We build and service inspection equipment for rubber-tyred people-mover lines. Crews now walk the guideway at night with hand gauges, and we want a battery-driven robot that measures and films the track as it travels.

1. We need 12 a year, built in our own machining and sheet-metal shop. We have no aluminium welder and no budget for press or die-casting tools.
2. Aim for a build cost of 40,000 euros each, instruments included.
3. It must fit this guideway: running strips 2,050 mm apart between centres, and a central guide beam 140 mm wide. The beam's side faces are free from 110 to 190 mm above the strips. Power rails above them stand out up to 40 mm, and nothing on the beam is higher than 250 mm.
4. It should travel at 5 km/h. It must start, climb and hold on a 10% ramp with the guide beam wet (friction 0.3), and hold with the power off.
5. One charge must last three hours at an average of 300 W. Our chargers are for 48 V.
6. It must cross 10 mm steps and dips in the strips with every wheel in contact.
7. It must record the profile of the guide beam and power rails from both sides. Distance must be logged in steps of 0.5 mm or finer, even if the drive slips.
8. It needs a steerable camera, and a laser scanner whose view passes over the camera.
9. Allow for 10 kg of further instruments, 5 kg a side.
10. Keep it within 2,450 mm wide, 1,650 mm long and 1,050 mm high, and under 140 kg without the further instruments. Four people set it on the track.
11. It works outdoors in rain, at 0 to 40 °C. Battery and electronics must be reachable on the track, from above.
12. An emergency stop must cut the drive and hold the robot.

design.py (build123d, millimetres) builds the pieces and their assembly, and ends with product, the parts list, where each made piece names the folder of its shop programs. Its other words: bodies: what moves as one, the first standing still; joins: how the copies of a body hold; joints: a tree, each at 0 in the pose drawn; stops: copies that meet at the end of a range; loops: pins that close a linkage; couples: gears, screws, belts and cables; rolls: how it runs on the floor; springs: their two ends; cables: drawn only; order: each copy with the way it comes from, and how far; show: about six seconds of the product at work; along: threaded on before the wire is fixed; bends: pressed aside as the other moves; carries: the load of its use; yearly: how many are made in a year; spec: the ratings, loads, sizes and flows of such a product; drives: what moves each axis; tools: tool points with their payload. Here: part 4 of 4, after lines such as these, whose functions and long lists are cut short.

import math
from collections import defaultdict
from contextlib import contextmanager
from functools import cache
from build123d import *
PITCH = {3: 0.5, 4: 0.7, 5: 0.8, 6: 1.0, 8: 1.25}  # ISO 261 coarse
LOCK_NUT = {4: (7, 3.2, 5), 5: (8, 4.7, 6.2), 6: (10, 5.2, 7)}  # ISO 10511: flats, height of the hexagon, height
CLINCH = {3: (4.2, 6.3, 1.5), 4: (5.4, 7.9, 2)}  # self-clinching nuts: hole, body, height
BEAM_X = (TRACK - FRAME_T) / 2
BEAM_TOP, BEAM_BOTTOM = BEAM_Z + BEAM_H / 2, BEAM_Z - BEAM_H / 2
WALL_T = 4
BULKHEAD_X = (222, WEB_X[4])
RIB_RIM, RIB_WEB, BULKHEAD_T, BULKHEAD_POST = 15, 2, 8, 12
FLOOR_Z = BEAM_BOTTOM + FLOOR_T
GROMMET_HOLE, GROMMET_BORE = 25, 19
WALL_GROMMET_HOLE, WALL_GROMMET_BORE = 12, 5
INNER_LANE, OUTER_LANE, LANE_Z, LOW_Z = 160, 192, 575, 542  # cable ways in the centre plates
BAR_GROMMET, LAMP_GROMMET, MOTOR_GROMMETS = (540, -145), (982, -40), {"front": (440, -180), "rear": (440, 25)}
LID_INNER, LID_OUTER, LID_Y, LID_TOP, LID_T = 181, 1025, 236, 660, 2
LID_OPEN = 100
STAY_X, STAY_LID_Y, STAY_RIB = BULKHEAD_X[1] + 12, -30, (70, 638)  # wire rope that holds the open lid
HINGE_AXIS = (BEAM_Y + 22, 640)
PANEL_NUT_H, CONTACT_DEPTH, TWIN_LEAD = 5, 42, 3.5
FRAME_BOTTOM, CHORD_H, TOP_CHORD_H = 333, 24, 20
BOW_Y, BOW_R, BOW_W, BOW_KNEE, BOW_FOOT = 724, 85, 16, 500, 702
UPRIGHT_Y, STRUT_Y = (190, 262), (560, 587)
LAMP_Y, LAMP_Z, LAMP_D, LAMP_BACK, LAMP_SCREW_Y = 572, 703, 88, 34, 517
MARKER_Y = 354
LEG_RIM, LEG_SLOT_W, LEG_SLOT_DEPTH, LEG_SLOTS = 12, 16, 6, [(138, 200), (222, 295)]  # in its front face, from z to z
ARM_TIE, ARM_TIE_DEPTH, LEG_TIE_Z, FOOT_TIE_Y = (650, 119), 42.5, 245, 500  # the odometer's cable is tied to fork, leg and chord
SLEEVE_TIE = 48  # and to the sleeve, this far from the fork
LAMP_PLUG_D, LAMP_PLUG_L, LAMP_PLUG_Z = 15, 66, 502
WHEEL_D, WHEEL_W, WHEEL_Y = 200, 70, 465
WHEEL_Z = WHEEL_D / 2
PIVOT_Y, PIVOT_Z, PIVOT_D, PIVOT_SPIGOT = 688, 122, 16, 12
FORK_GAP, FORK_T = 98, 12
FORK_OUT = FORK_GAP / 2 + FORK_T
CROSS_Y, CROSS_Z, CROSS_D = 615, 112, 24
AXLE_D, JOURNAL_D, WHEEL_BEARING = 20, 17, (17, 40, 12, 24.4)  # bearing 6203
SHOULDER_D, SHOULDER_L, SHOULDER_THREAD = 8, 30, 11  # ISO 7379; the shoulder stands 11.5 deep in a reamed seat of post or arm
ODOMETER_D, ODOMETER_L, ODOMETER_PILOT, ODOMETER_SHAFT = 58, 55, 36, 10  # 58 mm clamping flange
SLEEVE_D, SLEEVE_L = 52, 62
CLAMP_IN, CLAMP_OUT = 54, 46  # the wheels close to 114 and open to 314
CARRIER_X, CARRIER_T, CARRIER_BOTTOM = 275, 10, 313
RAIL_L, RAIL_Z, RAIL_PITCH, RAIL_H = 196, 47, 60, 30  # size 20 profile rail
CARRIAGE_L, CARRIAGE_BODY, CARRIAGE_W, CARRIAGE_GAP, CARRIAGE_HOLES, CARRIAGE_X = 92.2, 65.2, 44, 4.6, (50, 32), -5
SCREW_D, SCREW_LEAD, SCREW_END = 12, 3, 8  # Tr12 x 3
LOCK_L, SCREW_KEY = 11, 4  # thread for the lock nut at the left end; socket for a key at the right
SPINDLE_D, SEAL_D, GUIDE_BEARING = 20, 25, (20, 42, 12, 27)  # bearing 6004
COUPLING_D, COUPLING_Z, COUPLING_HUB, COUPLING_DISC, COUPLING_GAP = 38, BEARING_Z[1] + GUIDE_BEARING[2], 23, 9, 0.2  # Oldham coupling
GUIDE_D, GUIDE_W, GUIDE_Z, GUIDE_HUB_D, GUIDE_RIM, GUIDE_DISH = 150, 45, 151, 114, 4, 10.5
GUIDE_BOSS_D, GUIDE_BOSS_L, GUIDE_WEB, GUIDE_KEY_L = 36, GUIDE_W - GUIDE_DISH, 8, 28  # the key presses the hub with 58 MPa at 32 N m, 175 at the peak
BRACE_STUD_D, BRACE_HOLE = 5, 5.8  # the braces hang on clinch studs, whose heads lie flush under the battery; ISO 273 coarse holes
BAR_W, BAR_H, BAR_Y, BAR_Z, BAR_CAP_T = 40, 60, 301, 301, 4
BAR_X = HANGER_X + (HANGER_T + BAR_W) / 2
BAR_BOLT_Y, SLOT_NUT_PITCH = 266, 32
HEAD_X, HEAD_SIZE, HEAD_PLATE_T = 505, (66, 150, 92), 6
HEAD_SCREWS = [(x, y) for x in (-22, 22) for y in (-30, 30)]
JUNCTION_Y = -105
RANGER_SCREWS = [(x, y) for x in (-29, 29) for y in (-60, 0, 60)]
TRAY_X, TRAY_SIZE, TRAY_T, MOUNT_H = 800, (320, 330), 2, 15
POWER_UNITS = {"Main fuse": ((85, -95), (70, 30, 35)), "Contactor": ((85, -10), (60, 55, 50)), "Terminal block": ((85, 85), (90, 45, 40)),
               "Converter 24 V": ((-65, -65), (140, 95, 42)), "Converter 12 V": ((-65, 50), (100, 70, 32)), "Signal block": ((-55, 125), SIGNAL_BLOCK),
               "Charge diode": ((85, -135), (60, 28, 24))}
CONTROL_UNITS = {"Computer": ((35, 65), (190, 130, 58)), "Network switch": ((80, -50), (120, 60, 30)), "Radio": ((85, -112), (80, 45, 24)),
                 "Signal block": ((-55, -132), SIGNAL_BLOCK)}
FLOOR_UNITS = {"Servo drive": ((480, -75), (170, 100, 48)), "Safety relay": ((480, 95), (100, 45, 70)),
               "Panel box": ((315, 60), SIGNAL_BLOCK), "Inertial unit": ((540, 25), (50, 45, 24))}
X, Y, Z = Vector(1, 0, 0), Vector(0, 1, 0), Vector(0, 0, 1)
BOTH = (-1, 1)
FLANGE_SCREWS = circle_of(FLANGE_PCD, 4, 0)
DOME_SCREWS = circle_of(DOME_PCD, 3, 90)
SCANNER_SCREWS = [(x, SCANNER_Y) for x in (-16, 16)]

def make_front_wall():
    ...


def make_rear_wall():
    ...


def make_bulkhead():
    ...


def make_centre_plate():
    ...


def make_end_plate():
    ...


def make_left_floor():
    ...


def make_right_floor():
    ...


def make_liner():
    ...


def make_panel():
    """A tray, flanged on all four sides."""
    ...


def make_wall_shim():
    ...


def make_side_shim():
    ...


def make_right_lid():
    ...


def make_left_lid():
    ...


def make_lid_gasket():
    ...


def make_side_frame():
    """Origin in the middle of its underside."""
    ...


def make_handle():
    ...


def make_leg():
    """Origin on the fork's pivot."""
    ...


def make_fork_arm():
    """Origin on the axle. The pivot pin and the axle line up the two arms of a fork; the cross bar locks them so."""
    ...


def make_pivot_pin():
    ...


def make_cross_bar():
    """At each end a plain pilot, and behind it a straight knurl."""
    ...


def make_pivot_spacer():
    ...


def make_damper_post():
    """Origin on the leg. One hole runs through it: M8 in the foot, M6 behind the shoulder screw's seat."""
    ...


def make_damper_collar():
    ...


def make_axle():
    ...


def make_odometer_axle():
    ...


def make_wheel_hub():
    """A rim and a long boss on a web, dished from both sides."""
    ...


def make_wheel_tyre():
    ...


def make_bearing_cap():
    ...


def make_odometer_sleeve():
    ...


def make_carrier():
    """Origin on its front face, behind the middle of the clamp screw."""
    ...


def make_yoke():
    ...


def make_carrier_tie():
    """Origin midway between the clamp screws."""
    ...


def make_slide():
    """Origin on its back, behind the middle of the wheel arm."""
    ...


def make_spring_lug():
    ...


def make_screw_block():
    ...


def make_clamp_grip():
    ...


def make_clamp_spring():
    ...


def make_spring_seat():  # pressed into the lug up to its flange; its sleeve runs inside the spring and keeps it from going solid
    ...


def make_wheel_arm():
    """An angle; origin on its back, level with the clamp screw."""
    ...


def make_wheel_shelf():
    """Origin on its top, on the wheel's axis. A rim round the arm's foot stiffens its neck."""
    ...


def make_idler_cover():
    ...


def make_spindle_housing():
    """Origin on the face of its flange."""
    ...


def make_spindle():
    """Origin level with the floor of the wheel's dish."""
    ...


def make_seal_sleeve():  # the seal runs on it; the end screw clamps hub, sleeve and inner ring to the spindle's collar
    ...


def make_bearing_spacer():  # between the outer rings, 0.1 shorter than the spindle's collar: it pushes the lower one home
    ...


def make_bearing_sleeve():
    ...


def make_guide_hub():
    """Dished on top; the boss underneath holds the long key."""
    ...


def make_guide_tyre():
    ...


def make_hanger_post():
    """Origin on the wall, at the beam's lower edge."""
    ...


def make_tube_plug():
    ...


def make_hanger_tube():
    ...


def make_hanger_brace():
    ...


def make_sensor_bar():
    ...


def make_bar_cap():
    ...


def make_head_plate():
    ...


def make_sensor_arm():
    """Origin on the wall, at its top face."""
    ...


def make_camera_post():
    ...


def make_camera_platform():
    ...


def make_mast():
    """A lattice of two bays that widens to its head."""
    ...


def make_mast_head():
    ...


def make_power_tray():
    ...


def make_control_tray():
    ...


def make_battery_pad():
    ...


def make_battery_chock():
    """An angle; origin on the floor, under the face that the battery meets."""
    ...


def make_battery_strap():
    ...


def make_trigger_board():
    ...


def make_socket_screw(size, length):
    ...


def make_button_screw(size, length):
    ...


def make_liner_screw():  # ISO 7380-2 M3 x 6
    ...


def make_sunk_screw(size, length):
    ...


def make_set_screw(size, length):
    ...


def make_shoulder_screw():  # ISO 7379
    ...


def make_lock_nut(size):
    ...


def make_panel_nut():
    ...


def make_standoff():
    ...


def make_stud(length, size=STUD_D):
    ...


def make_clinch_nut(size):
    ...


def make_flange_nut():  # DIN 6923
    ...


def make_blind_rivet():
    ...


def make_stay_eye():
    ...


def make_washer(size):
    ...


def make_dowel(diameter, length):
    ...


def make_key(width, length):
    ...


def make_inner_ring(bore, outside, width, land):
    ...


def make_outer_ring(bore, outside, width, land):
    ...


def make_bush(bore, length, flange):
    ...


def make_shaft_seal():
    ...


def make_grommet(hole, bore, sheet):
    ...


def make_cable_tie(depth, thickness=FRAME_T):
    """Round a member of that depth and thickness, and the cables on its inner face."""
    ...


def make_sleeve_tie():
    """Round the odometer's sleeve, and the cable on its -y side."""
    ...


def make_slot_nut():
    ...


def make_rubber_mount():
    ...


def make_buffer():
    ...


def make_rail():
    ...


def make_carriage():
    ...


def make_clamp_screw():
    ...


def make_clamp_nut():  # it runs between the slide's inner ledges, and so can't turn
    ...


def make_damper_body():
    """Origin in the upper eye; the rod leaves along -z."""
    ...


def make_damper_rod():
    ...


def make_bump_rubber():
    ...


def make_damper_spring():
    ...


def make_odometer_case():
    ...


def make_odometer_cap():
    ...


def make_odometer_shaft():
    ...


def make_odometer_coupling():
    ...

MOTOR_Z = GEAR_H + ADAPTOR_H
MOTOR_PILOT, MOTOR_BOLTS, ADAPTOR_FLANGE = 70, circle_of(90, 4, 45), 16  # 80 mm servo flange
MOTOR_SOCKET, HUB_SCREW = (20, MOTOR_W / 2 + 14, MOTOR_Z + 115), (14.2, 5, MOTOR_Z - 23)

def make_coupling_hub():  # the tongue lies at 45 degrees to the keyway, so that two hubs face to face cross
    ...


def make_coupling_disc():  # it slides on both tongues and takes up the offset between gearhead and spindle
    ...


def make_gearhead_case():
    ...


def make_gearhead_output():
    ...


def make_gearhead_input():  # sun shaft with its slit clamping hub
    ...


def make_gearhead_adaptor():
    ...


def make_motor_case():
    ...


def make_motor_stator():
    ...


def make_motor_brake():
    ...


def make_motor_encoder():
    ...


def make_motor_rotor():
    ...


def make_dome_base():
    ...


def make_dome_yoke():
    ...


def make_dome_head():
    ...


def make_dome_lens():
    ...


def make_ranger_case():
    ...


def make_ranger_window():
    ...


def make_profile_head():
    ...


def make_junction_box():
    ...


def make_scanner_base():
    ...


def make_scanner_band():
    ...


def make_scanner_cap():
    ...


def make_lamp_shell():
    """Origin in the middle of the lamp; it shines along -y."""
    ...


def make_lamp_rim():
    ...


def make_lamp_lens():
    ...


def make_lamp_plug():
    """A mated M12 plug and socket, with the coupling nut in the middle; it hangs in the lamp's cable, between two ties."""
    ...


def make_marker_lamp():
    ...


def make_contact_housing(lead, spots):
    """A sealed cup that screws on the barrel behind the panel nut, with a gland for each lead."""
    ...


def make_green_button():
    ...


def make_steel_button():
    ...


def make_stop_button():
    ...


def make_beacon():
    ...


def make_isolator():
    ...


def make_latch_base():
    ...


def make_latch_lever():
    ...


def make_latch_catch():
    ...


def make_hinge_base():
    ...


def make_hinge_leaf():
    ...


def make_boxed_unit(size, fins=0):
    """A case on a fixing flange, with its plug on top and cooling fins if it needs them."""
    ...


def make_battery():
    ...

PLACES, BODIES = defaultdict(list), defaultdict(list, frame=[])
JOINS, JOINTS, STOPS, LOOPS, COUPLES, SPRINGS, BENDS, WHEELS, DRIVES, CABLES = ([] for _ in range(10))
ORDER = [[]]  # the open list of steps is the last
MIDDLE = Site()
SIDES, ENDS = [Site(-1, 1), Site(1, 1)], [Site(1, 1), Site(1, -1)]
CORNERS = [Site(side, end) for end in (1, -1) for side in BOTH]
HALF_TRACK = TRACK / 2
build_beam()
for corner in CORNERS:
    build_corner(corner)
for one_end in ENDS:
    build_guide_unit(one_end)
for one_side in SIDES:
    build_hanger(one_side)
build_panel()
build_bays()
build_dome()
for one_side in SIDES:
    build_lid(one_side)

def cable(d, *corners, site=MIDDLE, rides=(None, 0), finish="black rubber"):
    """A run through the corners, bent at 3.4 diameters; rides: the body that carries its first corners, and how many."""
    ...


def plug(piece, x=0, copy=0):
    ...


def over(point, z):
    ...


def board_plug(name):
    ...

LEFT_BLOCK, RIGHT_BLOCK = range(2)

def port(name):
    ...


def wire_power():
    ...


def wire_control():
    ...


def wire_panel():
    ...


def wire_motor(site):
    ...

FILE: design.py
def wire_bar(site):
    box, head, top = BAR_X + BAR_W / 2 - 2, HEAD_SIZE[1] / 2 + 22, BAR_Z + BAR_H / 2
    x, z, grommet = HEAD_X + 10, top - 45, Vector(*BAR_GROMMET, FLOOR_Z)
    cable(7, (x, -head, z), (x, -head - 50, z), (x + 22, -head - 45, z + 60), (x - 30, JUNCTION_Y - 25, top + 20), (box, JUNCTION_Y - 25, top + 20), site=site)
    cable(7, (x, head, z), (x, head + 30, z), (x + 32, head + 30, z + 45), (x + 32, JUNCTION_Y + 10, z + 20), (box + 50, JUNCTION_Y + 10, top + 20),
          (box, JUNCTION_Y + 10, top + 20), site=site)
    if site.side > 0:
        runs = [(plug("Signal block", -18, RIGHT_BLOCK), [(640, -120, 596)]), (port("right head"), [(800, -90, 604)])]
    else:
        lane = -3 - INNER_LANE
        runs = [(plug("Signal block", 8, LEFT_BLOCK), [(680, -145, 625)]), (port("left head"), [(480, lane, LOW_Z), (-660, lane, LOW_Z), (-790, lane, 585)])]
    for shift, (end, inside) in zip((4, -4), runs):  # supply and trigger; Ethernet
        start, way = Vector(BAR_X - shift, JUNCTION_Y - 55, top + 17), grommet + (shift, -shift, 0)
        cable(6, start, start - Y * (35 + shift), (way.X, start.Y - 35 - shift, top + 25), over(way, 410), over(way, inside[0][2]), *inside,
              site.at(over(end, inside[-1][2])), site.at(end), site=site)


def wire_corner(site):
    x, strut, chord, back = BEAM_X - 3, -sum(STRUT_Y) / 2, FRAME_BOTTOM + CHORD_H / 2, LAMP_BACK - LAMP_Y
    grommet, high = Vector(*LAMP_GROMMET, FLOOR_Z), 578 + 3 * site.end
    end = board_plug(f"{site.name.split()[0]} lamp") if site.side > 0 else plug("Signal block", 4 * site.end - 4, LEFT_BLOCK)
    upper, lower = (Vector(BEAM_X - LAMP_PLUG_D / 2, strut, LAMP_PLUG_Z + way * (LAMP_PLUG_L / 2 + 10)) for way in (1, -1))
    cable(5, (HALF_TRACK, back, LAMP_Z), (HALF_TRACK, back + 22, LAMP_Z), (950, back + 14, 692), (942, back - 5, 655), (975, back - 25, 622), (x, strut, 608), (x, strut, 575), upper,
          lower, (x, strut, 430), (x, strut, chord + 3), (x, -110, chord + 3),
          over(grommet - Y * 3, 410), over(grommet - Y * 3, high), (930, -90, high), site.at(over(end, high)), site.at(end), site=site)
    if site.name == "front left":
        gland, end = HALF_TRACK - FORK_OUT - SLEEVE_L - ODOMETER_L - 16, plug("Signal block", -28, LEFT_BLOCK)
        tie, beside, arm, leg = HALF_TRACK - FORK_OUT - SLEEVE_TIE, -WHEEL_Y - (SLEEVE_D + 5) / 2, HALF_TRACK - FORK_OUT - 3, LEG_RIM / 2 - BOW_FOOT
        on_fork = [(gland, -WHEEL_Y, WHEEL_Z), (gland - 18, -WHEEL_Y, WHEEL_Z), (gland - 18, beside - 10, WHEEL_Z - 8), (tie - 15, beside - 4, WHEEL_Z), (tie - 6, beside, WHEEL_Z), (tie + 12, beside, WHEEL_Z),
                   (arm - 12, -540, WHEEL_Z + 10), (arm, -595, CROSS_Z + 19), (arm, -ARM_TIE[0] - 18, CROSS_Z + 19)]
        cable(4, *on_fork, (arm + 2, -PIVOT_Y, 155), (x, leg, 205), (x, leg, LEG_TIE_Z + 25), (x, -656, 317), (x, -565, chord - 3), (x, -102, chord - 3),
              over(grommet + Y * 3, 405), over(grommet + Y * 3, 565), site.at(over(end, 565)), site.at(end), site=site, rides=("front left fork", len(on_fork)))
        cable(3, (HALF_TRACK, -MARKER_Y - 22, BEAM_TOP + 4), (HALF_TRACK, -450, BEAM_TOP + 4), (HALF_TRACK, back + 20, LAMP_Z - 6), (HALF_TRACK, back, LAMP_Z - 6), site=site)


def hang_stay(site):
    """The lid's wire rope: as long as its eyes are apart with the lid open, it hangs in a loop while the lid is shut."""
    upper, lower = Vector(STAY_X, STAY_LID_Y + 14, LID_TOP - LID_T - 2), Vector(BULKHEAD_X[1] + BULKHEAD_T / 2 + 2, STAY_RIB[0], STAY_RIB[1] - 14)
    hinge = Axis((0, *HINGE_AXIS), -X)
    length = (hinge.position + (upper - hinge.position).rotate(Axis((0, 0, 0), hinge.direction), LID_OPEN) - lower).length
    bottom = (upper.Z + lower.Z + lower.Y - upper.Y - length) / 2 - 5
    cable(2, upper, upper + Y * 10, over(upper + Y * 10, bottom), over(lower, bottom), lower, site=site, rides=(f"{site.name.split()[1]} lid", 2), finish="stainless steel")


wire_power()
wire_control()
wire_panel()
for one_end in ENDS:
    wire_motor(one_end)
for one_side in SIDES:
    wire_bar(one_side)
    hang_stay(one_side)
for one_corner in CORNERS:
    wire_corner(one_corner)


def copies(piece, shape):
    return [place * shape for place in PLACES[piece]]


if __name__ == "__main__":
    assembly = Compound(children=[
        *copies("Front wall", make_front_wall()),  # Front wall
        *copies("Centre plate", make_centre_plate()),  # Centre plate
        *copies("Bulkhead", make_bulkhead()),  # Bulkhead
        *copies("End plate", make_end_plate()),  # End plate
        *copies("Rear wall", make_rear_wall()),  # Rear wall
        *copies("Wall grommet", make_grommet(WALL_GROMMET_HOLE, WALL_GROMMET_BORE, WALL_T)),  # Wall grommet
        *copies("Liner", make_liner()),  # Liner
        *copies("Liner screw", make_liner_screw()),  # Liner screw
        *copies("Left floor", make_left_floor()),  # Left floor
        *copies("Clinch stud", make_stud(12)),  # Clinch stud
        *copies("Brace stud", make_stud(16, BRACE_STUD_D)),  # Brace stud
        *copies("Grommet", make_grommet(GROMMET_HOLE, GROMMET_BORE, RIB_WEB)),  # Grommet
        *copies("Dowel 8x24", make_dowel(8, 24)),  # Dowel 8x24
        *copies("Side frame", make_side_frame()),  # Side frame
        *copies("Handle", make_handle()),  # Handle
        *copies("Strut tie", make_cable_tie(STRUT_Y[1] - STRUT_Y[0])),  # Strut tie
        *copies("Chord tie", make_cable_tie(CHORD_H)),  # Chord tie
        *copies("Marker lamp", make_marker_lamp()),  # Marker lamp
        *copies("Right floor", make_right_floor()),  # Right floor
        *copies("Leg", make_leg()),  # Leg
        *copies("Pivot bush", make_bush(PIVOT_D, 12, PIVOT_D + 8)),  # Pivot bush
        *copies("Damper post", make_damper_post()),  # Damper post
        *copies("Pivot pin", make_pivot_pin()),  # Pivot pin
        *copies("Pivot spacer", make_pivot_spacer()),  # Pivot spacer
        *copies("Fork arm", make_fork_arm()),  # Fork arm
        *copies("Cross bar", make_cross_bar()),  # Cross bar
        *copies("Odometer axle", make_odometer_axle()),  # Odometer axle
        *copies("Wheel hub", make_wheel_hub()),  # Wheel hub
        *copies("Wheel tyre", make_wheel_tyre()),  # Wheel tyre
        *copies("Bearing 6203 inner ring", make_inner_ring(*WHEEL_BEARING)),  # Bearing 6203 inner ring
        *copies("Bearing 6203 outer ring", make_outer_ring(*WHEEL_BEARING)),  # Bearing 6203 outer ring
        *copies("Odometer coupling", make_odometer_coupling()),  # Odometer coupling
        *copies("Odometer sleeve", make_odometer_sleeve()),  # Odometer sleeve
        *copies("Odometer case", make_odometer_case()),  # Odometer case
        *copies("Odometer cap", make_odometer_cap()),  # Odometer cap
        *copies("Odometer shaft", make_odometer_shaft()),  # Odometer shaft
        *copies("Sleeve tie", make_sleeve_tie()),  # Sleeve tie
        *copies("Arm tie", make_cable_tie(ARM_TIE_DEPTH, FORK_T)),  # Arm tie
        *copies("Leg tie", make_cable_tie(LEG_RIM)),  # Leg tie
        *copies("Bearing cap", make_bearing_cap()),  # Bearing cap
        *copies("Damper body", make_damper_body()),  # Damper body
        *copies("Damper rod", make_damper_rod()),  # Damper rod
        *copies("Damper spring", make_damper_spring()),  # Damper spring
        *copies("Bump rubber", make_bump_rubber()),  # Bump rubber
        *copies("Damper collar", make_damper_collar()),  # Damper collar
        *copies("Shoulder screw", make_shoulder_screw()),  # Shoulder screw
        *copies("Lamp shell", make_lamp_shell()),  # Lamp shell
        *copies("Lamp rim", make_lamp_rim()),  # Lamp rim
        *copies("Lamp lens", make_lamp_lens()),  # Lamp lens
        *copies("Lamp plug", make_lamp_plug()),  # Lamp plug
        *copies("Buffer", make_buffer()),  # Buffer
        *copies("Axle", make_axle()),  # Axle
        *copies("Carrier", make_carrier()),  # Carrier
        *copies("Yoke", make_yoke()),  # Yoke
        *copies("Rail", make_rail()),  # Rail
        *copies("Carriage", make_carriage()),  # Carriage
        *copies("Carrier tie", make_carrier_tie()),  # Carrier tie
        *copies("Lock nut M6", make_lock_nut(6)),  # Lock nut M6
        *copies("Clamp screw", make_clamp_screw()),  # Clamp screw
        *copies("Clamp grip", make_clamp_grip()),  # Clamp grip
        *copies("Grip pin", make_dowel(4, 20)),  # Grip pin
        *copies("Spring lug", make_spring_lug()),  # Spring lug
        *copies("Spring seat", make_spring_seat()),  # Spring seat
        *copies("Clamp spring", make_clamp_spring()),  # Clamp spring
        *copies("Clamp nut", make_clamp_nut()),  # Clamp nut
        *copies("Screw block", make_screw_block()),  # Screw block
        *copies("Screw bush", make_bush(SCREW_END, 9.5, 15)),  # Screw bush
        *copies("Flange nut", make_flange_nut()),  # Flange nut
        *copies("Slide", make_slide()),  # Slide
        *copies("Wheel arm", make_wheel_arm()),  # Wheel arm
        *copies("Dowel 5x16", make_dowel(5, 16)),  # Dowel 5x16
        *copies("Wheel shelf", make_wheel_shelf()),  # Wheel shelf
        *copies("Idler cover", make_idler_cover()),  # Idler cover
        *copies("Spindle", make_spindle()),  # Spindle
        *copies("Bearing 6004 inner ring", make_inner_ring(*GUIDE_BEARING)),  # Bearing 6004 inner ring
        *copies("Bearing 6004 outer ring", make_outer_ring(*GUIDE_BEARING)),  # Bearing 6004 outer ring
        *copies("Bearing spacer", make_bearing_spacer()),  # Bearing spacer
        *copies("Spindle housing", make_spindle_housing()),  # Spindle housing
        *copies("Shaft seal", make_shaft_seal()),  # Shaft seal
        *copies("Bearing sleeve", make_bearing_sleeve()),  # Bearing sleeve
        *copies("Seal sleeve", make_seal_sleeve()),  # Seal sleeve
        *copies("Key 6x28", make_key(6, GUIDE_KEY_L)),  # Key 6x28
        *copies("Guide hub", make_guide_hub()),  # Guide hub
        *copies("Guide tyre", make_guide_tyre()),  # Guide tyre
        *copies("Washer M6", make_washer(6)),  # Washer M6
        *copies("Washer M8", make_washer(8)),  # Washer M8
        *copies("Gearhead output", make_gearhead_output()),  # Gearhead output
        *copies("Gearhead input", make_gearhead_input()),  # Gearhead input
        *copies("Gearhead case", make_gearhead_case()),  # Gearhead case
        *copies("Gearhead adaptor", make_gearhead_adaptor()),  # Gearhead adaptor
        *copies("Motor rotor", make_motor_rotor()),  # Motor rotor
        *copies("Motor stator", make_motor_stator()),  # Motor stator
        *copies("Motor case", make_motor_case()),  # Motor case
        *copies("Motor brake", make_motor_brake()),  # Motor brake
        *copies("Motor encoder", make_motor_encoder()),  # Motor encoder
        *copies("Coupling hub", make_coupling_hub()),  # Coupling hub
        *copies("Coupling disc", make_coupling_disc()),  # Coupling disc
        *copies("Key 6x20", make_key(6, 20)),  # Key 6x20
        *copies("Hanger tube", make_hanger_tube()),  # Hanger tube
        *copies("Hanger brace", make_hanger_brace()),  # Hanger brace
        *copies("Blind rivet", make_blind_rivet()),  # Blind rivet
        *copies("Hanger post", make_hanger_post()),  # Hanger post
        *copies("Tube plug", make_tube_plug()),  # Tube plug
        *copies("Sensor bar", make_sensor_bar()),  # Sensor bar
        *copies("Slot nut", make_slot_nut()),  # Slot nut
        *copies("Bar cap", make_bar_cap()),  # Bar cap
        *copies("Head plate", make_head_plate()),  # Head plate
        *copies("Profile head", make_profile_head()),  # Profile head
        *copies("Junction box", make_junction_box()),  # Junction box
        *copies("Lock nut M5", make_lock_nut(5)),  # Lock nut M5
        *copies("Rubber mount", make_rubber_mount()),  # Rubber mount
        *copies("Lock nut M4", make_lock_nut(4)),  # Lock nut M4
        *copies("Power tray", make_power_tray()),  # Power tray
        *copies("Main fuse", make_boxed_unit(POWER_UNITS["Main fuse"][1])),  # Main fuse
        *copies("Contactor", make_boxed_unit(POWER_UNITS["Contactor"][1])),  # Contactor
        *copies("Terminal block", make_boxed_unit(POWER_UNITS["Terminal block"][1])),  # Terminal block
        *copies("Charge diode", make_boxed_unit(POWER_UNITS["Charge diode"][1])),  # Charge diode
        *copies("Converter 24 V", make_boxed_unit(POWER_UNITS["Converter 24 V"][1], fins=5)),  # Converter 24 V
        *copies("Converter 12 V", make_boxed_unit(POWER_UNITS["Converter 12 V"][1], fins=5)),  # Converter 12 V
        *copies("Signal block", make_boxed_unit(CONTROL_UNITS["Signal block"][1])),  # Signal block
        *copies("Control tray", make_control_tray()),  # Control tray
        *copies("Standoff", make_standoff()),  # Standoff
        *copies("Computer", make_boxed_unit(CONTROL_UNITS["Computer"][1], fins=5)),  # Computer
        *copies("Network switch", make_boxed_unit(CONTROL_UNITS["Network switch"][1])),  # Network switch
        *copies("Radio", make_boxed_unit(CONTROL_UNITS["Radio"][1])),  # Radio
        *copies("Servo drive", make_boxed_unit(FLOOR_UNITS["Servo drive"][1], fins=5)),  # Servo drive
        *copies("Safety relay", make_boxed_unit(FLOOR_UNITS["Safety relay"][1])),  # Safety relay
        *copies("Trigger board", make_trigger_board()),  # Trigger board
        *copies("Battery pad", make_battery_pad()),  # Battery pad
        *copies("Battery chock", make_battery_chock()),  # Battery chock
        *copies("Battery", make_battery()),  # Battery
        *copies("Battery strap", make_battery_strap()),  # Battery strap
        *copies("Panel", make_panel()),  # Panel
        *copies("Wall shim", make_wall_shim()),  # Wall shim
        *copies("Side shim", make_side_shim()),  # Side shim
        *copies("Clinch nut M4", make_clinch_nut(4)),  # Clinch nut M4
        *copies("Green button", make_green_button()),  # Green button
        *copies("Stop button", make_stop_button()),  # Stop button
        *copies("Isolator", make_isolator()),  # Isolator
        *copies("Steel button", make_steel_button()),  # Steel button
        *copies("Charge socket", make_steel_button()),  # Charge socket
        *copies("Beacon", make_beacon()),  # Beacon
        *copies("Panel nut", make_panel_nut()),  # Panel nut
        *copies("Contact housing", make_contact_housing(5, [0])),  # Contact housing
        *copies("Twin housing", make_contact_housing(6, [-TWIN_LEAD, TWIN_LEAD])),  # Twin housing
        *copies("Inertial unit", make_boxed_unit(FLOOR_UNITS["Inertial unit"][1])),  # Inertial unit
        *copies("Panel box", make_boxed_unit(FLOOR_UNITS["Panel box"][1])),  # Panel box
        *copies("Mast", make_mast()),  # Mast
        *copies("Mast head", make_mast_head()),  # Mast head
        *copies("Scanner base", make_scanner_base()),  # Scanner base
        *copies("Scanner band", make_scanner_band()),  # Scanner band
        *copies("Scanner cap", make_scanner_cap()),  # Scanner cap
        *copies("Sensor arm", make_sensor_arm()),  # Sensor arm
        *copies("Camera post", make_camera_post()),  # Camera post
        *copies("Ranger case", make_ranger_case()),  # Ranger case
        *copies("Ranger window", make_ranger_window()),  # Ranger window
        *copies("Camera platform", make_camera_platform()),  # Camera platform
        *copies("Dome base", make_dome_base()),  # Dome base
        *copies("Dome yoke", make_dome_yoke()),  # Dome yoke
        *copies("Dome head", make_dome_head()),  # Dome head
        *copies("Dome lens", make_dome_lens()),  # Dome lens
        *copies("Stay eye", make_stay_eye()),  # Stay eye
        *copies("Left lid", make_left_lid()),  # Left lid
        *copies("Clinch nut M3", make_clinch_nut(3)),  # Clinch nut M3
        *copies("Lid stud", make_stud(10)),  # Lid stud
        *copies("Lid gasket", make_lid_gasket()),  # Lid gasket
        *copies("Latch catch", make_latch_catch()),  # Latch catch
        *copies("Hinge base", make_hinge_base()),  # Hinge base
        *copies("Hinge leaf", make_hinge_leaf()),  # Hinge leaf
        *copies("Latch base", make_latch_base()),  # Latch base
        *copies("Latch lever", make_latch_lever()),  # Latch lever
        *copies("Right lid", make_right_lid()),  # Right lid
        *copies("Black screw M5x12", make_button_screw(5, 12)),  # Black screw M5x12
        *copies("Button screw M3x6", make_button_screw(3, 6)),  # Button screw M3x6
        *copies("Button screw M4x8", make_button_screw(4, 8)),  # Button screw M4x8
        *copies("Button screw M4x10", make_button_screw(4, 10)),  # Button screw M4x10
        *copies("Button screw M4x12", make_button_screw(4, 12)),  # Button screw M4x12
        *copies("Button screw M4x16", make_button_screw(4, 16)),  # Button screw M4x16
        *copies("Button screw M6x20", make_button_screw(6, 20)),  # Button screw M6x20
        *copies("Button screw M8x20", make_button_screw(8, 20)),  # Button screw M8x20
        *copies("Set screw M5x6", make_set_screw(5, 6)),  # Set screw M5x6
        *copies("Set screw M5x8", make_set_screw(5, 8)),  # Set screw M5x8
        *copies("Socket screw M4x12", make_socket_screw(4, 12)),  # Socket screw M4x12
        *copies("Socket screw M4x20", make_socket_screw(4, 20)),  # Socket screw M4x20
        *copies("Socket screw M5x10", make_socket_screw(5, 10)),  # Socket screw M5x10
        *copies("Socket screw M5x12", make_socket_screw(5, 12)),  # Socket screw M5x12
        *copies("Socket screw M5x16", make_socket_screw(5, 16)),  # Socket screw M5x16
        *copies("Socket screw M5x20", make_socket_screw(5, 20)),  # Socket screw M5x20
        *copies("Socket screw M5x25", make_socket_screw(5, 25)),  # Socket screw M5x25
        *copies("Socket screw M5x30", make_socket_screw(5, 30)),  # Socket screw M5x30
        *copies("Socket screw M6x16", make_socket_screw(6, 16)),  # Socket screw M6x16
        *copies("Socket screw M6x20", make_socket_screw(6, 20)),  # Socket screw M6x20
        *copies("Socket screw M6x25", make_socket_screw(6, 25)),  # Socket screw M6x25
        *copies("Socket screw M6x30", make_socket_screw(6, 30)),  # Socket screw M6x30
        *copies("Socket screw M6x40", make_socket_screw(6, 40)),  # Socket screw M6x40
        *copies("Socket screw M6x45", make_socket_screw(6, 45)),  # Socket screw M6x45
        *copies("Socket screw M6x50", make_socket_screw(6, 50)),  # Socket screw M6x50
        *copies("Socket screw M8x20", make_socket_screw(8, 20)),  # Socket screw M8x20
        *copies("Socket screw M8x40", make_socket_screw(8, 40)),  # Socket screw M8x40
        *copies("Socket screw M8x45", make_socket_screw(8, 45)),  # Socket screw M8x45
        *copies("Sunk screw M8x20", make_sunk_screw(8, 20)),  # Sunk screw M8x20
        *copies("Sunk screw M8x25", make_sunk_screw(8, 25)),  # Sunk screw M8x25
    ])


# ================================================================ the product
def made(material, finish, *names):
    return {name: {"folder": name.lower().replace(" ", "_"), "material": material, "finish": finish} for name in names}


def bought(name, material, parts):
    """One bought unit; parts: {piece: (finish, grams, thread, ...)}."""
    return {piece: {"bought": name, "material": material, "finish": finish, "grams": grams, **({"threads": list(threads)} if threads else {})}
            for piece, (finish, grams, *threads) in parts.items()}


def thread(size, start, depth, male=False, pitch=None):
    """A thread along z from the point start."""
    return {"male": male, "d": size, "pitch": pitch or PITCH[size], "from": list(start), "to": [*start[:2], start[2] + depth]}


SCREW_NORMS = {"Socket": "ISO4762", "Button": "ISO7380", "Black": "ISO7380", "Sunk": "ISO10642", "Set": "ISO4026"}
DAMPER = "coil-over damper 150 mm, 24 mm stroke, with bump rubber, spring 25 N/mm, free length 100"
BARREL = thread(22, (0, 0, 0), -16, True, 1.5)
PIECES = {
    **made("aluminium 6061-T6", "aluminium", "Front wall", "Rear wall", "Bulkhead", "Centre plate", "End plate", "Side frame", "Leg", "Fork arm", "Pivot spacer",
           "Damper post", "Odometer sleeve", "Carrier", "Yoke", "Carrier tie", "Slide", "Spring lug", "Screw block", "Wheel arm", "Wheel shelf", "Idler cover",
           "Spindle housing", "Bearing spacer", "Bearing sleeve", "Guide hub", "Hanger post", "Tube plug", "Hanger tube", "Sensor arm", "Camera post", "Camera platform", "Mast", "Mast head"),
    **made("aluminium 6061-T6", "#55524e anodised aluminium", "Wheel hub", "Bearing cap"),
    **made("aluminium 6061-T6", "black anodised aluminium", "Head plate", "Spring seat"),
    **made("aluminium 6063-T6", "aluminium", "Sensor bar"),
    **made("aluminium 5052-H32", "aluminium", "Left floor", "Right floor", "Panel", "Hanger brace", "Power tray", "Control tray", "Battery strap", "Battery chock", "Wall shim", "Side shim"),
    **made("aluminium 5052-H32", "#f09a1e paint", "Left lid", "Right lid"),
    **made("stainless steel 303", "stainless steel", "Pivot pin", "Cross bar", "Axle", "Odometer axle", "Spindle", "Seal sleeve", "Clamp grip", "Damper collar"),
    **made("stainless steel 304", "stainless steel", "Handle"),
    **made("spring steel", "blackened steel", "Clamp spring"),
    **made("rubber", "#aaa7b0 rubber", "Wheel tyre"),  # both tyres are solid polyurethane, cured on the hub
    **made("rubber", "#7d5a3c rubber", "Guide tyre"),
    **made("PC", "#b4c3e1 plastic", "Liner"),
    **made("acetal (POM)", "black plastic", "Bar cap"),
    **made("foam", "black foam", "Lid gasket", "Battery pad"),
    **made("FR4", "green", "Trigger board"),
    **{name: {"bought": f"{SCREW_NORMS[name.split()[0]]} {name.split()[2]}", "finish": "blackened steel" if "Black" in name else "stainless steel"}
       for name in PLACES if " screw M" in name},
    **{f"Lock nut M{size}": {"bought": f"ISO10511 M{size}", "finish": "stainless steel"} for size in LOCK_NUT},
    **{f"Bearing {size} {part} ring": {"bought": f"BEARING {size}"} for size in (6004, 6203) for part in ("inner", "outer")},
    **{f"Clinch nut M{size}": {"bought": f"CLINCH M{size}"} for size in CLINCH},
    "Clinch stud": {"bought": "STUD M4x12"},
    "Brace stud": {"bought": "STUD M5x16"},
    "Lid stud": {"bought": "STUD M4x10", "finish": "#f09a1e paint"},
    "Standoff": {"bought": "STANDOFF M3x12"},
    "Dowel 8x24": {"bought": "ISO2338 8x24"},
    "Dowel 5x16": {"bought": "ISO2338 5x16"},
    "Grip pin": {"bought": "ISO2338 4x20"},
    **bought("parallel key DIN 6885 A 6 x 6 x 20", "steel C45", {"Key 6x20": ("steel", 5)}),
    **bought("cable tie 4.8 x 200, black", "PA6", {"Strut tie": ("black plastic", 1)}),
    **bought("cable tie 4.8 x 160, black", "PA6", {"Chord tie": ("black plastic", 1)}),
    **bought("cable tie 4.8 x 250, black", "PA6", {"Sleeve tie": ("black plastic", 1)}),
    **bought("cable tie 4.8 x 180, black", "PA6", {"Arm tie": ("black plastic", 1)}),
    **bought("cable tie 4.8 x 140, black", "PA6", {"Leg tie": ("black plastic", 1)}),
    **bought("parallel key DIN 6885 A 6 x 6 x 28", "steel C45", {"Key 6x28": ("steel", 8)}),
    **bought("large washer ISO 7093 M6", "stainless steel 304", {"Washer M6": ("stainless steel", 3)}),
    **bought("extra large washer ISO 7094 M8", "stainless steel 304", {"Washer M8": ("stainless steel", 13)}),
    **bought("flanged button screw ISO 7380-2 M3 x 6, with nylon patch", "stainless steel 304", {"Liner screw": ("stainless steel", 0.6, thread(3, (0, 0, 0), -6, True))}),
    **bought("shoulder screw ISO 7379 8 x 30, M6, class 12.9, zinc flake", "alloy steel 42CrMo4", {"Shoulder screw": ("zinc steel", 19, thread(6, (0, 0, -2.5), 2.5 - SHOULDER_THREAD, True))}),
    **bought("hexagon flange nut DIN 6923 M8", "stainless steel 304", {"Flange nut": ("stainless steel", 7, thread(8, (0, 0, 0), 8))}),
    "Blind rivet": {"bought": "blind rivet 4.8 x 12, dome, aluminium, grip 6 to 8", "material": "aluminium AlMg3.5", "finish": "aluminium", "grams": 1.4, "set": True},
    **bought("swaged eye M4 for 2 mm wire rope", "stainless steel 304", {"Stay eye": ("stainless steel", 1)}),
    **bought("double T-slot nut, slot 8, 2 x M6", "steel", {"Slot nut": ("zinc steel", 36, *[thread(6, (0, s * SLOT_NUT_PITCH / 2, 0), -7) for s in BOTH])}),
    **bought("flanged composite bush 16 x 18 x 12, flange 24", "mild steel strip with sintered bronze and PTFE lining", {"Pivot bush": ("tin-plated steel", 7)}),
    **bought("flanged composite bush 8 x 10 x 9.5, flange 15", "mild steel strip with sintered bronze and PTFE lining", {"Screw bush": ("tin-plated steel", 3)}),
    **bought("rotary shaft seal 25 x 35 x 7, type A, nbr", "rubber", {"Shaft seal": ("black rubber", 10)}),
    **bought("rubber grommet with a skin, for a 25 hole in 2 mm sheet", "rubber EPDM", {"Grommet": ("black rubber", 3)}),
    **bought("rubber grommet with a skin, for a 12 hole in 4 mm sheet", "rubber EPDM", {"Wall grommet": ("black rubber", 1)}),
    **bought("rubber buffer 25 x 10 with M6 stud", "rubber", {"Buffer": ("black rubber", 14, thread(6, (0, 0, 0), -12, True))}),
    **bought("rubber buffer mount 15 x 15 M4, two studs 10 mm", "rubber", {"Rubber mount": ("black rubber", 8, thread(4, (0, 0, 0), -10, True), thread(4, (0, 0, MOUNT_H), 10, True))}),
    **bought("profile rail and carriage 20, long, 196 long, 21.2 kN", "bearing steel", {
        "Rail": ("ground steel", 433),
        "Carriage": ("dark grey steel", 390, *[thread(5, (a * CARRIAGE_HOLES[0] / 2, b * CARRIAGE_HOLES[1] / 2, RAIL_H), -6) for a in BOTH for b in BOTH])}),

    **bought("lead screw Tr12 x 3, right and left hand with a plain middle, self-locking, ends machined, with bronze block nuts", "steel", {
        "Clamp screw": ("blackened steel", 480, thread(SCREW_END, (0, 0, 1 - CARRIER_X), -LOCK_L - 1, True)), "Clamp nut": ("bronze", 192)}),
    **bought(DAMPER, "steel", {
        "Damper body": ("aluminium", 110), "Damper rod": ("blackened steel", 80), "Damper spring": ("black paint", 115)}),
    **bought(DAMPER, "rubber", {"Bump rubber": ("black rubber", 8)}),
    **bought("incremental encoder 58 mm, 2000 pulses, 24 V 1 W, IP65", "aluminium", {
        "Odometer case": ("aluminium", 200), "Odometer cap": ("#2a2540 plastic", 40), "Odometer shaft": ("stainless steel", 40)}),
    **bought("flexible clamp coupling 25 x 30, bores 10", "aluminium", {"Odometer coupling": ("aluminium", 30)}),
    **bought("Oldham coupling hub 38, bore 20 with keyway, 50 N m, 100 N m peak", "steel C45", {
        "Coupling hub": ("blackened steel", 145, thread(5, (0, 0, 0), 0) | {"from": [-COUPLING_D / 2, 0, COUPLING_HUB / 2], "to": [-SPINDLE_D / 2, 0, COUPLING_HUB / 2]})}),
    **bought("Oldham coupling disc 38, greased, for 0.5 offset", "phosphor bronze", {"Coupling disc": ("bronze", 45)}),
    **bought("servo motor 80 mm 48 V 750 W, 2.39 N m, with encoder and 24 V brake", "steel", {
        "Motor case": ("#20242c paint", 900, *[thread(5, (x, y, MOTOR_Z), 8) for x, y in MOTOR_BOLTS]),
        "Motor stator": ("copper", 1200), "Motor rotor": ("steel", 700), "Motor brake": ("steel", 500), "Motor encoder": ("black plastic", 60)}),
    **bought("planetary gearbox 80 mm, 15:1, 110 N m", "steel", {
        "Gearhead adaptor": ("aluminium", 420), "Gearhead output": ("steel", 650),
        "Gearhead input": ("steel", 130, thread(5, HUB_SCREW, 0) | {"from": [HUB_SCREW[0], -0.75, HUB_SCREW[2]], "to": [HUB_SCREW[0], -12, HUB_SCREW[2]]}),
        "Gearhead case": ("#4c4e5a paint", 850, *[thread(6, (x, y, 0), 12) for x, y in FLANGE_SCREWS])}),
    **bought("pan and tilt dome camera with two stepper motors, fed over Ethernet (PoE 802.3af, 48 V 12 W), IP66", "aluminium", {
        "Dome base": ("white paint", 500, *[thread(4, (x, y, 0), 9) for x, y in DOME_SCREWS]),
        "Dome yoke": ("#1c1d22 plastic", 250), "Dome head": ("#1c1d22 plastic", 230), "Dome lens": ("#101828 glass", 10)}),
    **bought("laser range sensor 24 V 4 W, IO-Link, IP65", "aluminium", {
        "Ranger case": ("aluminium", 600, *[thread(4, (x, y, 0), -9) for x, y in RANGER_SCREWS]), "Ranger window": ("#2d6478 plastic", 12)}),
    **bought("laser profile sensor 24 V 10 W, Ethernet, trigger input 24 V 5 mA, 35 degree fan, IP67", "aluminium", {"Profile head": ("#25262a paint", 900, *[thread(5, (x, y, 0), -10) for x, y in HEAD_SCREWS])}),
    **bought("sensor junction box, M12 sockets, IP67", "PA6", {"Junction box": ("black plastic", 130)}),
    **bought("laser scanner 12 V 4 W, Ethernet, IP65", "aluminium", {
        "Scanner base": ("#45464a paint", 80, *[thread(4, (x, 0, 0), 9) for x, _ in SCANNER_SCREWS]), "Scanner band": ("aluminium", 30), "Scanner cap": ("#45464a plastic", 50)}),
    **bought("round LED lamp 24 V 10 W, IP67", "aluminium", {"Lamp shell": ("#2b2b30 paint", 190), "Lamp rim": ("chrome", 20), "Lamp lens": ("#d8dade plastic", 40)}),
    **bought("M12 cable plug and socket, mated, 4 A, IP67", "brass", {"Lamp plug": ("nickel", 35)}),
    **bought("blue LED marker lamp 24 V 1 W, adhesive base", "PC", {"Marker lamp": ("#244a80 plastic", 35)}),
    **bought("push button 22 mm, green, 1 NO, 24 V 5 A, IP67", "PA6", {"Green button": ("#1f8f62 plastic", 40, BARREL)}),
    **bought("stainless flat-head button, M22, 1 NO, 24 V 5 A, IP65", "stainless steel 304", {"Steel button": ("stainless steel", 35, BARREL)}),
    **bought("charging socket with flush cap and pilot contact, M22, 60 V 10 A, IP67", "stainless steel 304", {"Charge socket": ("stainless steel", 35, BARREL)}),
    **bought("latching mushroom emergency stop, M22, 2 NC, 24 V 5 A, IP65", "PA6", {"Stop button": ("red plastic", 55, BARREL)}),
    **bought("beacon with buzzer 22 mm, 24 V 1 W, IP65", "PC", {"Beacon": ("#c4553a plastic", 40, BARREL)}),
    **bought("battery isolator switch 22 mm, 60 V 50 A, IP67", "PA6", {"Isolator": ("black plastic", 60, BARREL)}),
    **bought("panel nut M22 x 1.5", "brass", {"Panel nut": ("nickel", 8, thread(22, (0, 0, 0), PANEL_NUT_H, pitch=1.5))}),
    **bought("sealed rear housing for M22 devices, one cable gland, IP67", "PA6", {"Contact housing": ("black plastic", 12, thread(22, (0, 0, 0), -7, pitch=1.5))}),
    **bought("sealed rear housing for M22 devices, twin cable gland, IP67", "PA6", {"Twin housing": ("black plastic", 12, thread(22, (0, 0, 0), -7, pitch=1.5))}),
    **bought("over-centre toggle latch 55 x 26, wire bail, 300 N", "stainless steel 304", {"Latch base": ("stainless steel", 14), "Latch lever": ("stainless steel", 12)}),
    **bought("catch plate for toggle latch, 18 wide", "stainless steel 304", {"Latch catch": ("stainless steel", 3)}),
    **bought("torque hinge 46 wide, 5 N m, stops at 100 degrees", "stainless steel 304", {"Hinge base": ("stainless steel", 35), "Hinge leaf": ("stainless steel", 28)}),
    **bought("LiFePO4 battery 48 V 25 Ah with protection board and thermistor", "ABS", {"Battery": ("#27508c plastic", 10500)}),
    **bought("fuse holder with fuse 58 V 40 A", "PA6", {"Main fuse": ("black plastic", 70)}),
    **bought("DC contactor 48 V 80 A, coil 24 V", "PA6", {"Contactor": ("grey plastic", 330)}),
    **bought("distribution terminal block 60 A, with two fused ways of 7.5 A and 3 A", "PA6", {"Terminal block": ("grey plastic", 130)}),
    **bought("ideal diode module 60 V 20 A, with 15 A fuse", "aluminium", {"Charge diode": ("black paint", 60)}),
    **bought("plug-in terminal strip, 40 ways, 10 A, its supply ways fused at 3 A", "PA6", {"Signal block": ("grey plastic", 90)}),
    **bought("Ethernet input and output module, eight IO-Link ports, 24 V 3 W, IP67", "PA6", {"Panel box": ("black plastic", 110)}),
    **bought("DC converter 48 V to 24 V, 240 W", "aluminium", {"Converter 24 V": ("aluminium", 600)}),
    **bought("DC converter 48 V to 12 V, 60 W", "aluminium", {"Converter 12 V": ("aluminium", 260)}),
    **bought("two-axis servo drive 48 V, 2 x 20 A, 60 A peak, CAN, with two brake outputs", "aluminium", {"Servo drive": ("black paint", 950)}),
    **bought("two-channel safety relay 24 V 2 W", "PA6", {"Safety relay": ("yellow plastic", 250)}),
    **bought("fanless industrial computer 24 V 35 W, with Ethernet, CAN, RS-232 and USB", "aluminium", {"Computer": ("dark grey paint", 1400)}),
    **bought("PoE network switch, 8 ports, 24 V 5 W, and up to 30 W at 48 V to its ports", "steel", {"Network switch": ("dark grey paint", 380)}),
    **bought("radio modem 12 V 4 W", "aluminium", {"Radio": ("aluminium", 120)}),
    **bought("inertial measuring unit, USB, 5 V 1 W, IP67", "aluminium", {"Inertial unit": ("orange paint", 70)}),
}
CLOSED = 0.98 * CLAMP_IN * 360 / SCREW_LEAD
RUN = 600
GUIDE_TURN = math.degrees(2 * RUN / GUIDE_D)
ROLLING = {"front traction": -GUIDE_TURN, "rear traction": -GUIDE_TURN, "front left idler": GUIDE_TURN, "rear left idler": GUIDE_TURN}

product = {
    "name": "Guideway inspection robot",
    "yearly": 12,
    "pieces": PIECES,
    "bodies": dict(BODIES),
    "joins": JOINS,
    "joints": JOINTS,
    "stops": STOPS,
    "loops": LOOPS,
    "couples": COUPLES,
    "springs": SPRINGS,
    "bends": BENDS,
    "drives": DRIVES,
    "rolls": {"along": [0, -1, 0], "wheels": WHEELS},
    # 48 V, 40 A (60 A peak): battery, 40 A fuse, isolator, terminal block; from there the contactor (to the servo drive, 2 x 6 mm2) and, fused, both converters.
    # Charging, 58 V, 10 A, with the isolator off: socket, fused diode, battery side of the isolator. The diode keeps the socket's pins dead;
    #   its pilot contact opens the safety relay's loop while a plug is in.
    # 24 V, 10 A: converter, left signal block, supply trunk, right signal block; computer, network switch, safety relay, trigger board, panel box, profile heads, odometer.
    # 12 V, 5 A: converter, the same trunk; radio and scanner, each by a lead of its own. The radio sends through the plastic liners.
    # 48 V, 0.3 A over Ethernet: from the network switch, by the 14 mm conduit, to the dome with its pan and tilt steppers and their own drivers.
    # Each servo motor (19 A, 57 A peak for 2 s) and its 24 V brake: one axis of the servo drive, by a 15 mm conduit. Its encoder: the same axis, by a 9 mm cable.
    #   The drive shares the torque between them and holds its intake to 60 A; a 10% ramp at full speed takes 9 A.
    # Servo drive: commanded by the computer over CAN. Stop button: two channels to the safety relay, which drops the contactor and the drive's
    #   torque-off input, so that both brakes fall in, and takes the supply off the lasers.
    # Odometer: counter input of the trigger board, by the left block and the signal trunk. Lamps and marker: its two lamp outputs. Board to computer: RS-232.
    # Profile heads: from each junction box one cable to the signal block of its bay (24 V and the board's trigger) and one to the network switch.
    #   The trigger is a high-side output, 24 V and 65 mA at most; the two inputs take 5 mA each.
    # Buttons, beacon and rangers: ports of the panel box, which feeds them. Inertial unit: USB, data and 5 V, from the computer.
    # Ethernet, a screened cable each: computer, radio, panel box, scanner, dome and both heads, seven of the switch's eight ports.
    "cables": CABLES,
    "order": ORDER[0],
    "tools": [{"on": f"Sensor bar-{k + 1}", "at": [side * BAR_X, 0, BAR_Z], "payload_kg": 5} for k, side in enumerate(BOTH)],
    "carries": [{"on": ["Sensor bar-1", "Sensor bar-2"], "newtons": 100}],
    "show": [
        {"move": {"front lock nut": 360, "rear lock nut": 360}, "seconds": 0.3},
        {"move": {"front clamp screw": CLOSED, "rear clamp screw": CLOSED}, "seconds": 1.3},
        {"light": True, "move": {"front lock nut": 0, "rear lock nut": 0, "pan": 120, "tilt": 45}, "seconds": 1},
        {"move": {"roll": RUN, **ROLLING, "pan": -120, "tilt": 0}, "seconds": 3, "steady": True},
        {"move": {"pan": 0}, "seconds": 0.7},
    ],
    "spec": {"grams": 110000,
             "size": [2198, 1468, 947], "volts": 48, "watts": 300, "run_hours": 3,
             "loads": [{"on": "Guide tyre-1", "newtons": 780, "way": [-1, 0, 0]}, {"on": "Guide tyre-2", "newtons": 780, "way": [1, 0, 0]},
                       {"joint": "front traction", "newton_metres": 32}, {"joint": "rear traction", "newton_metres": 32}]},
}
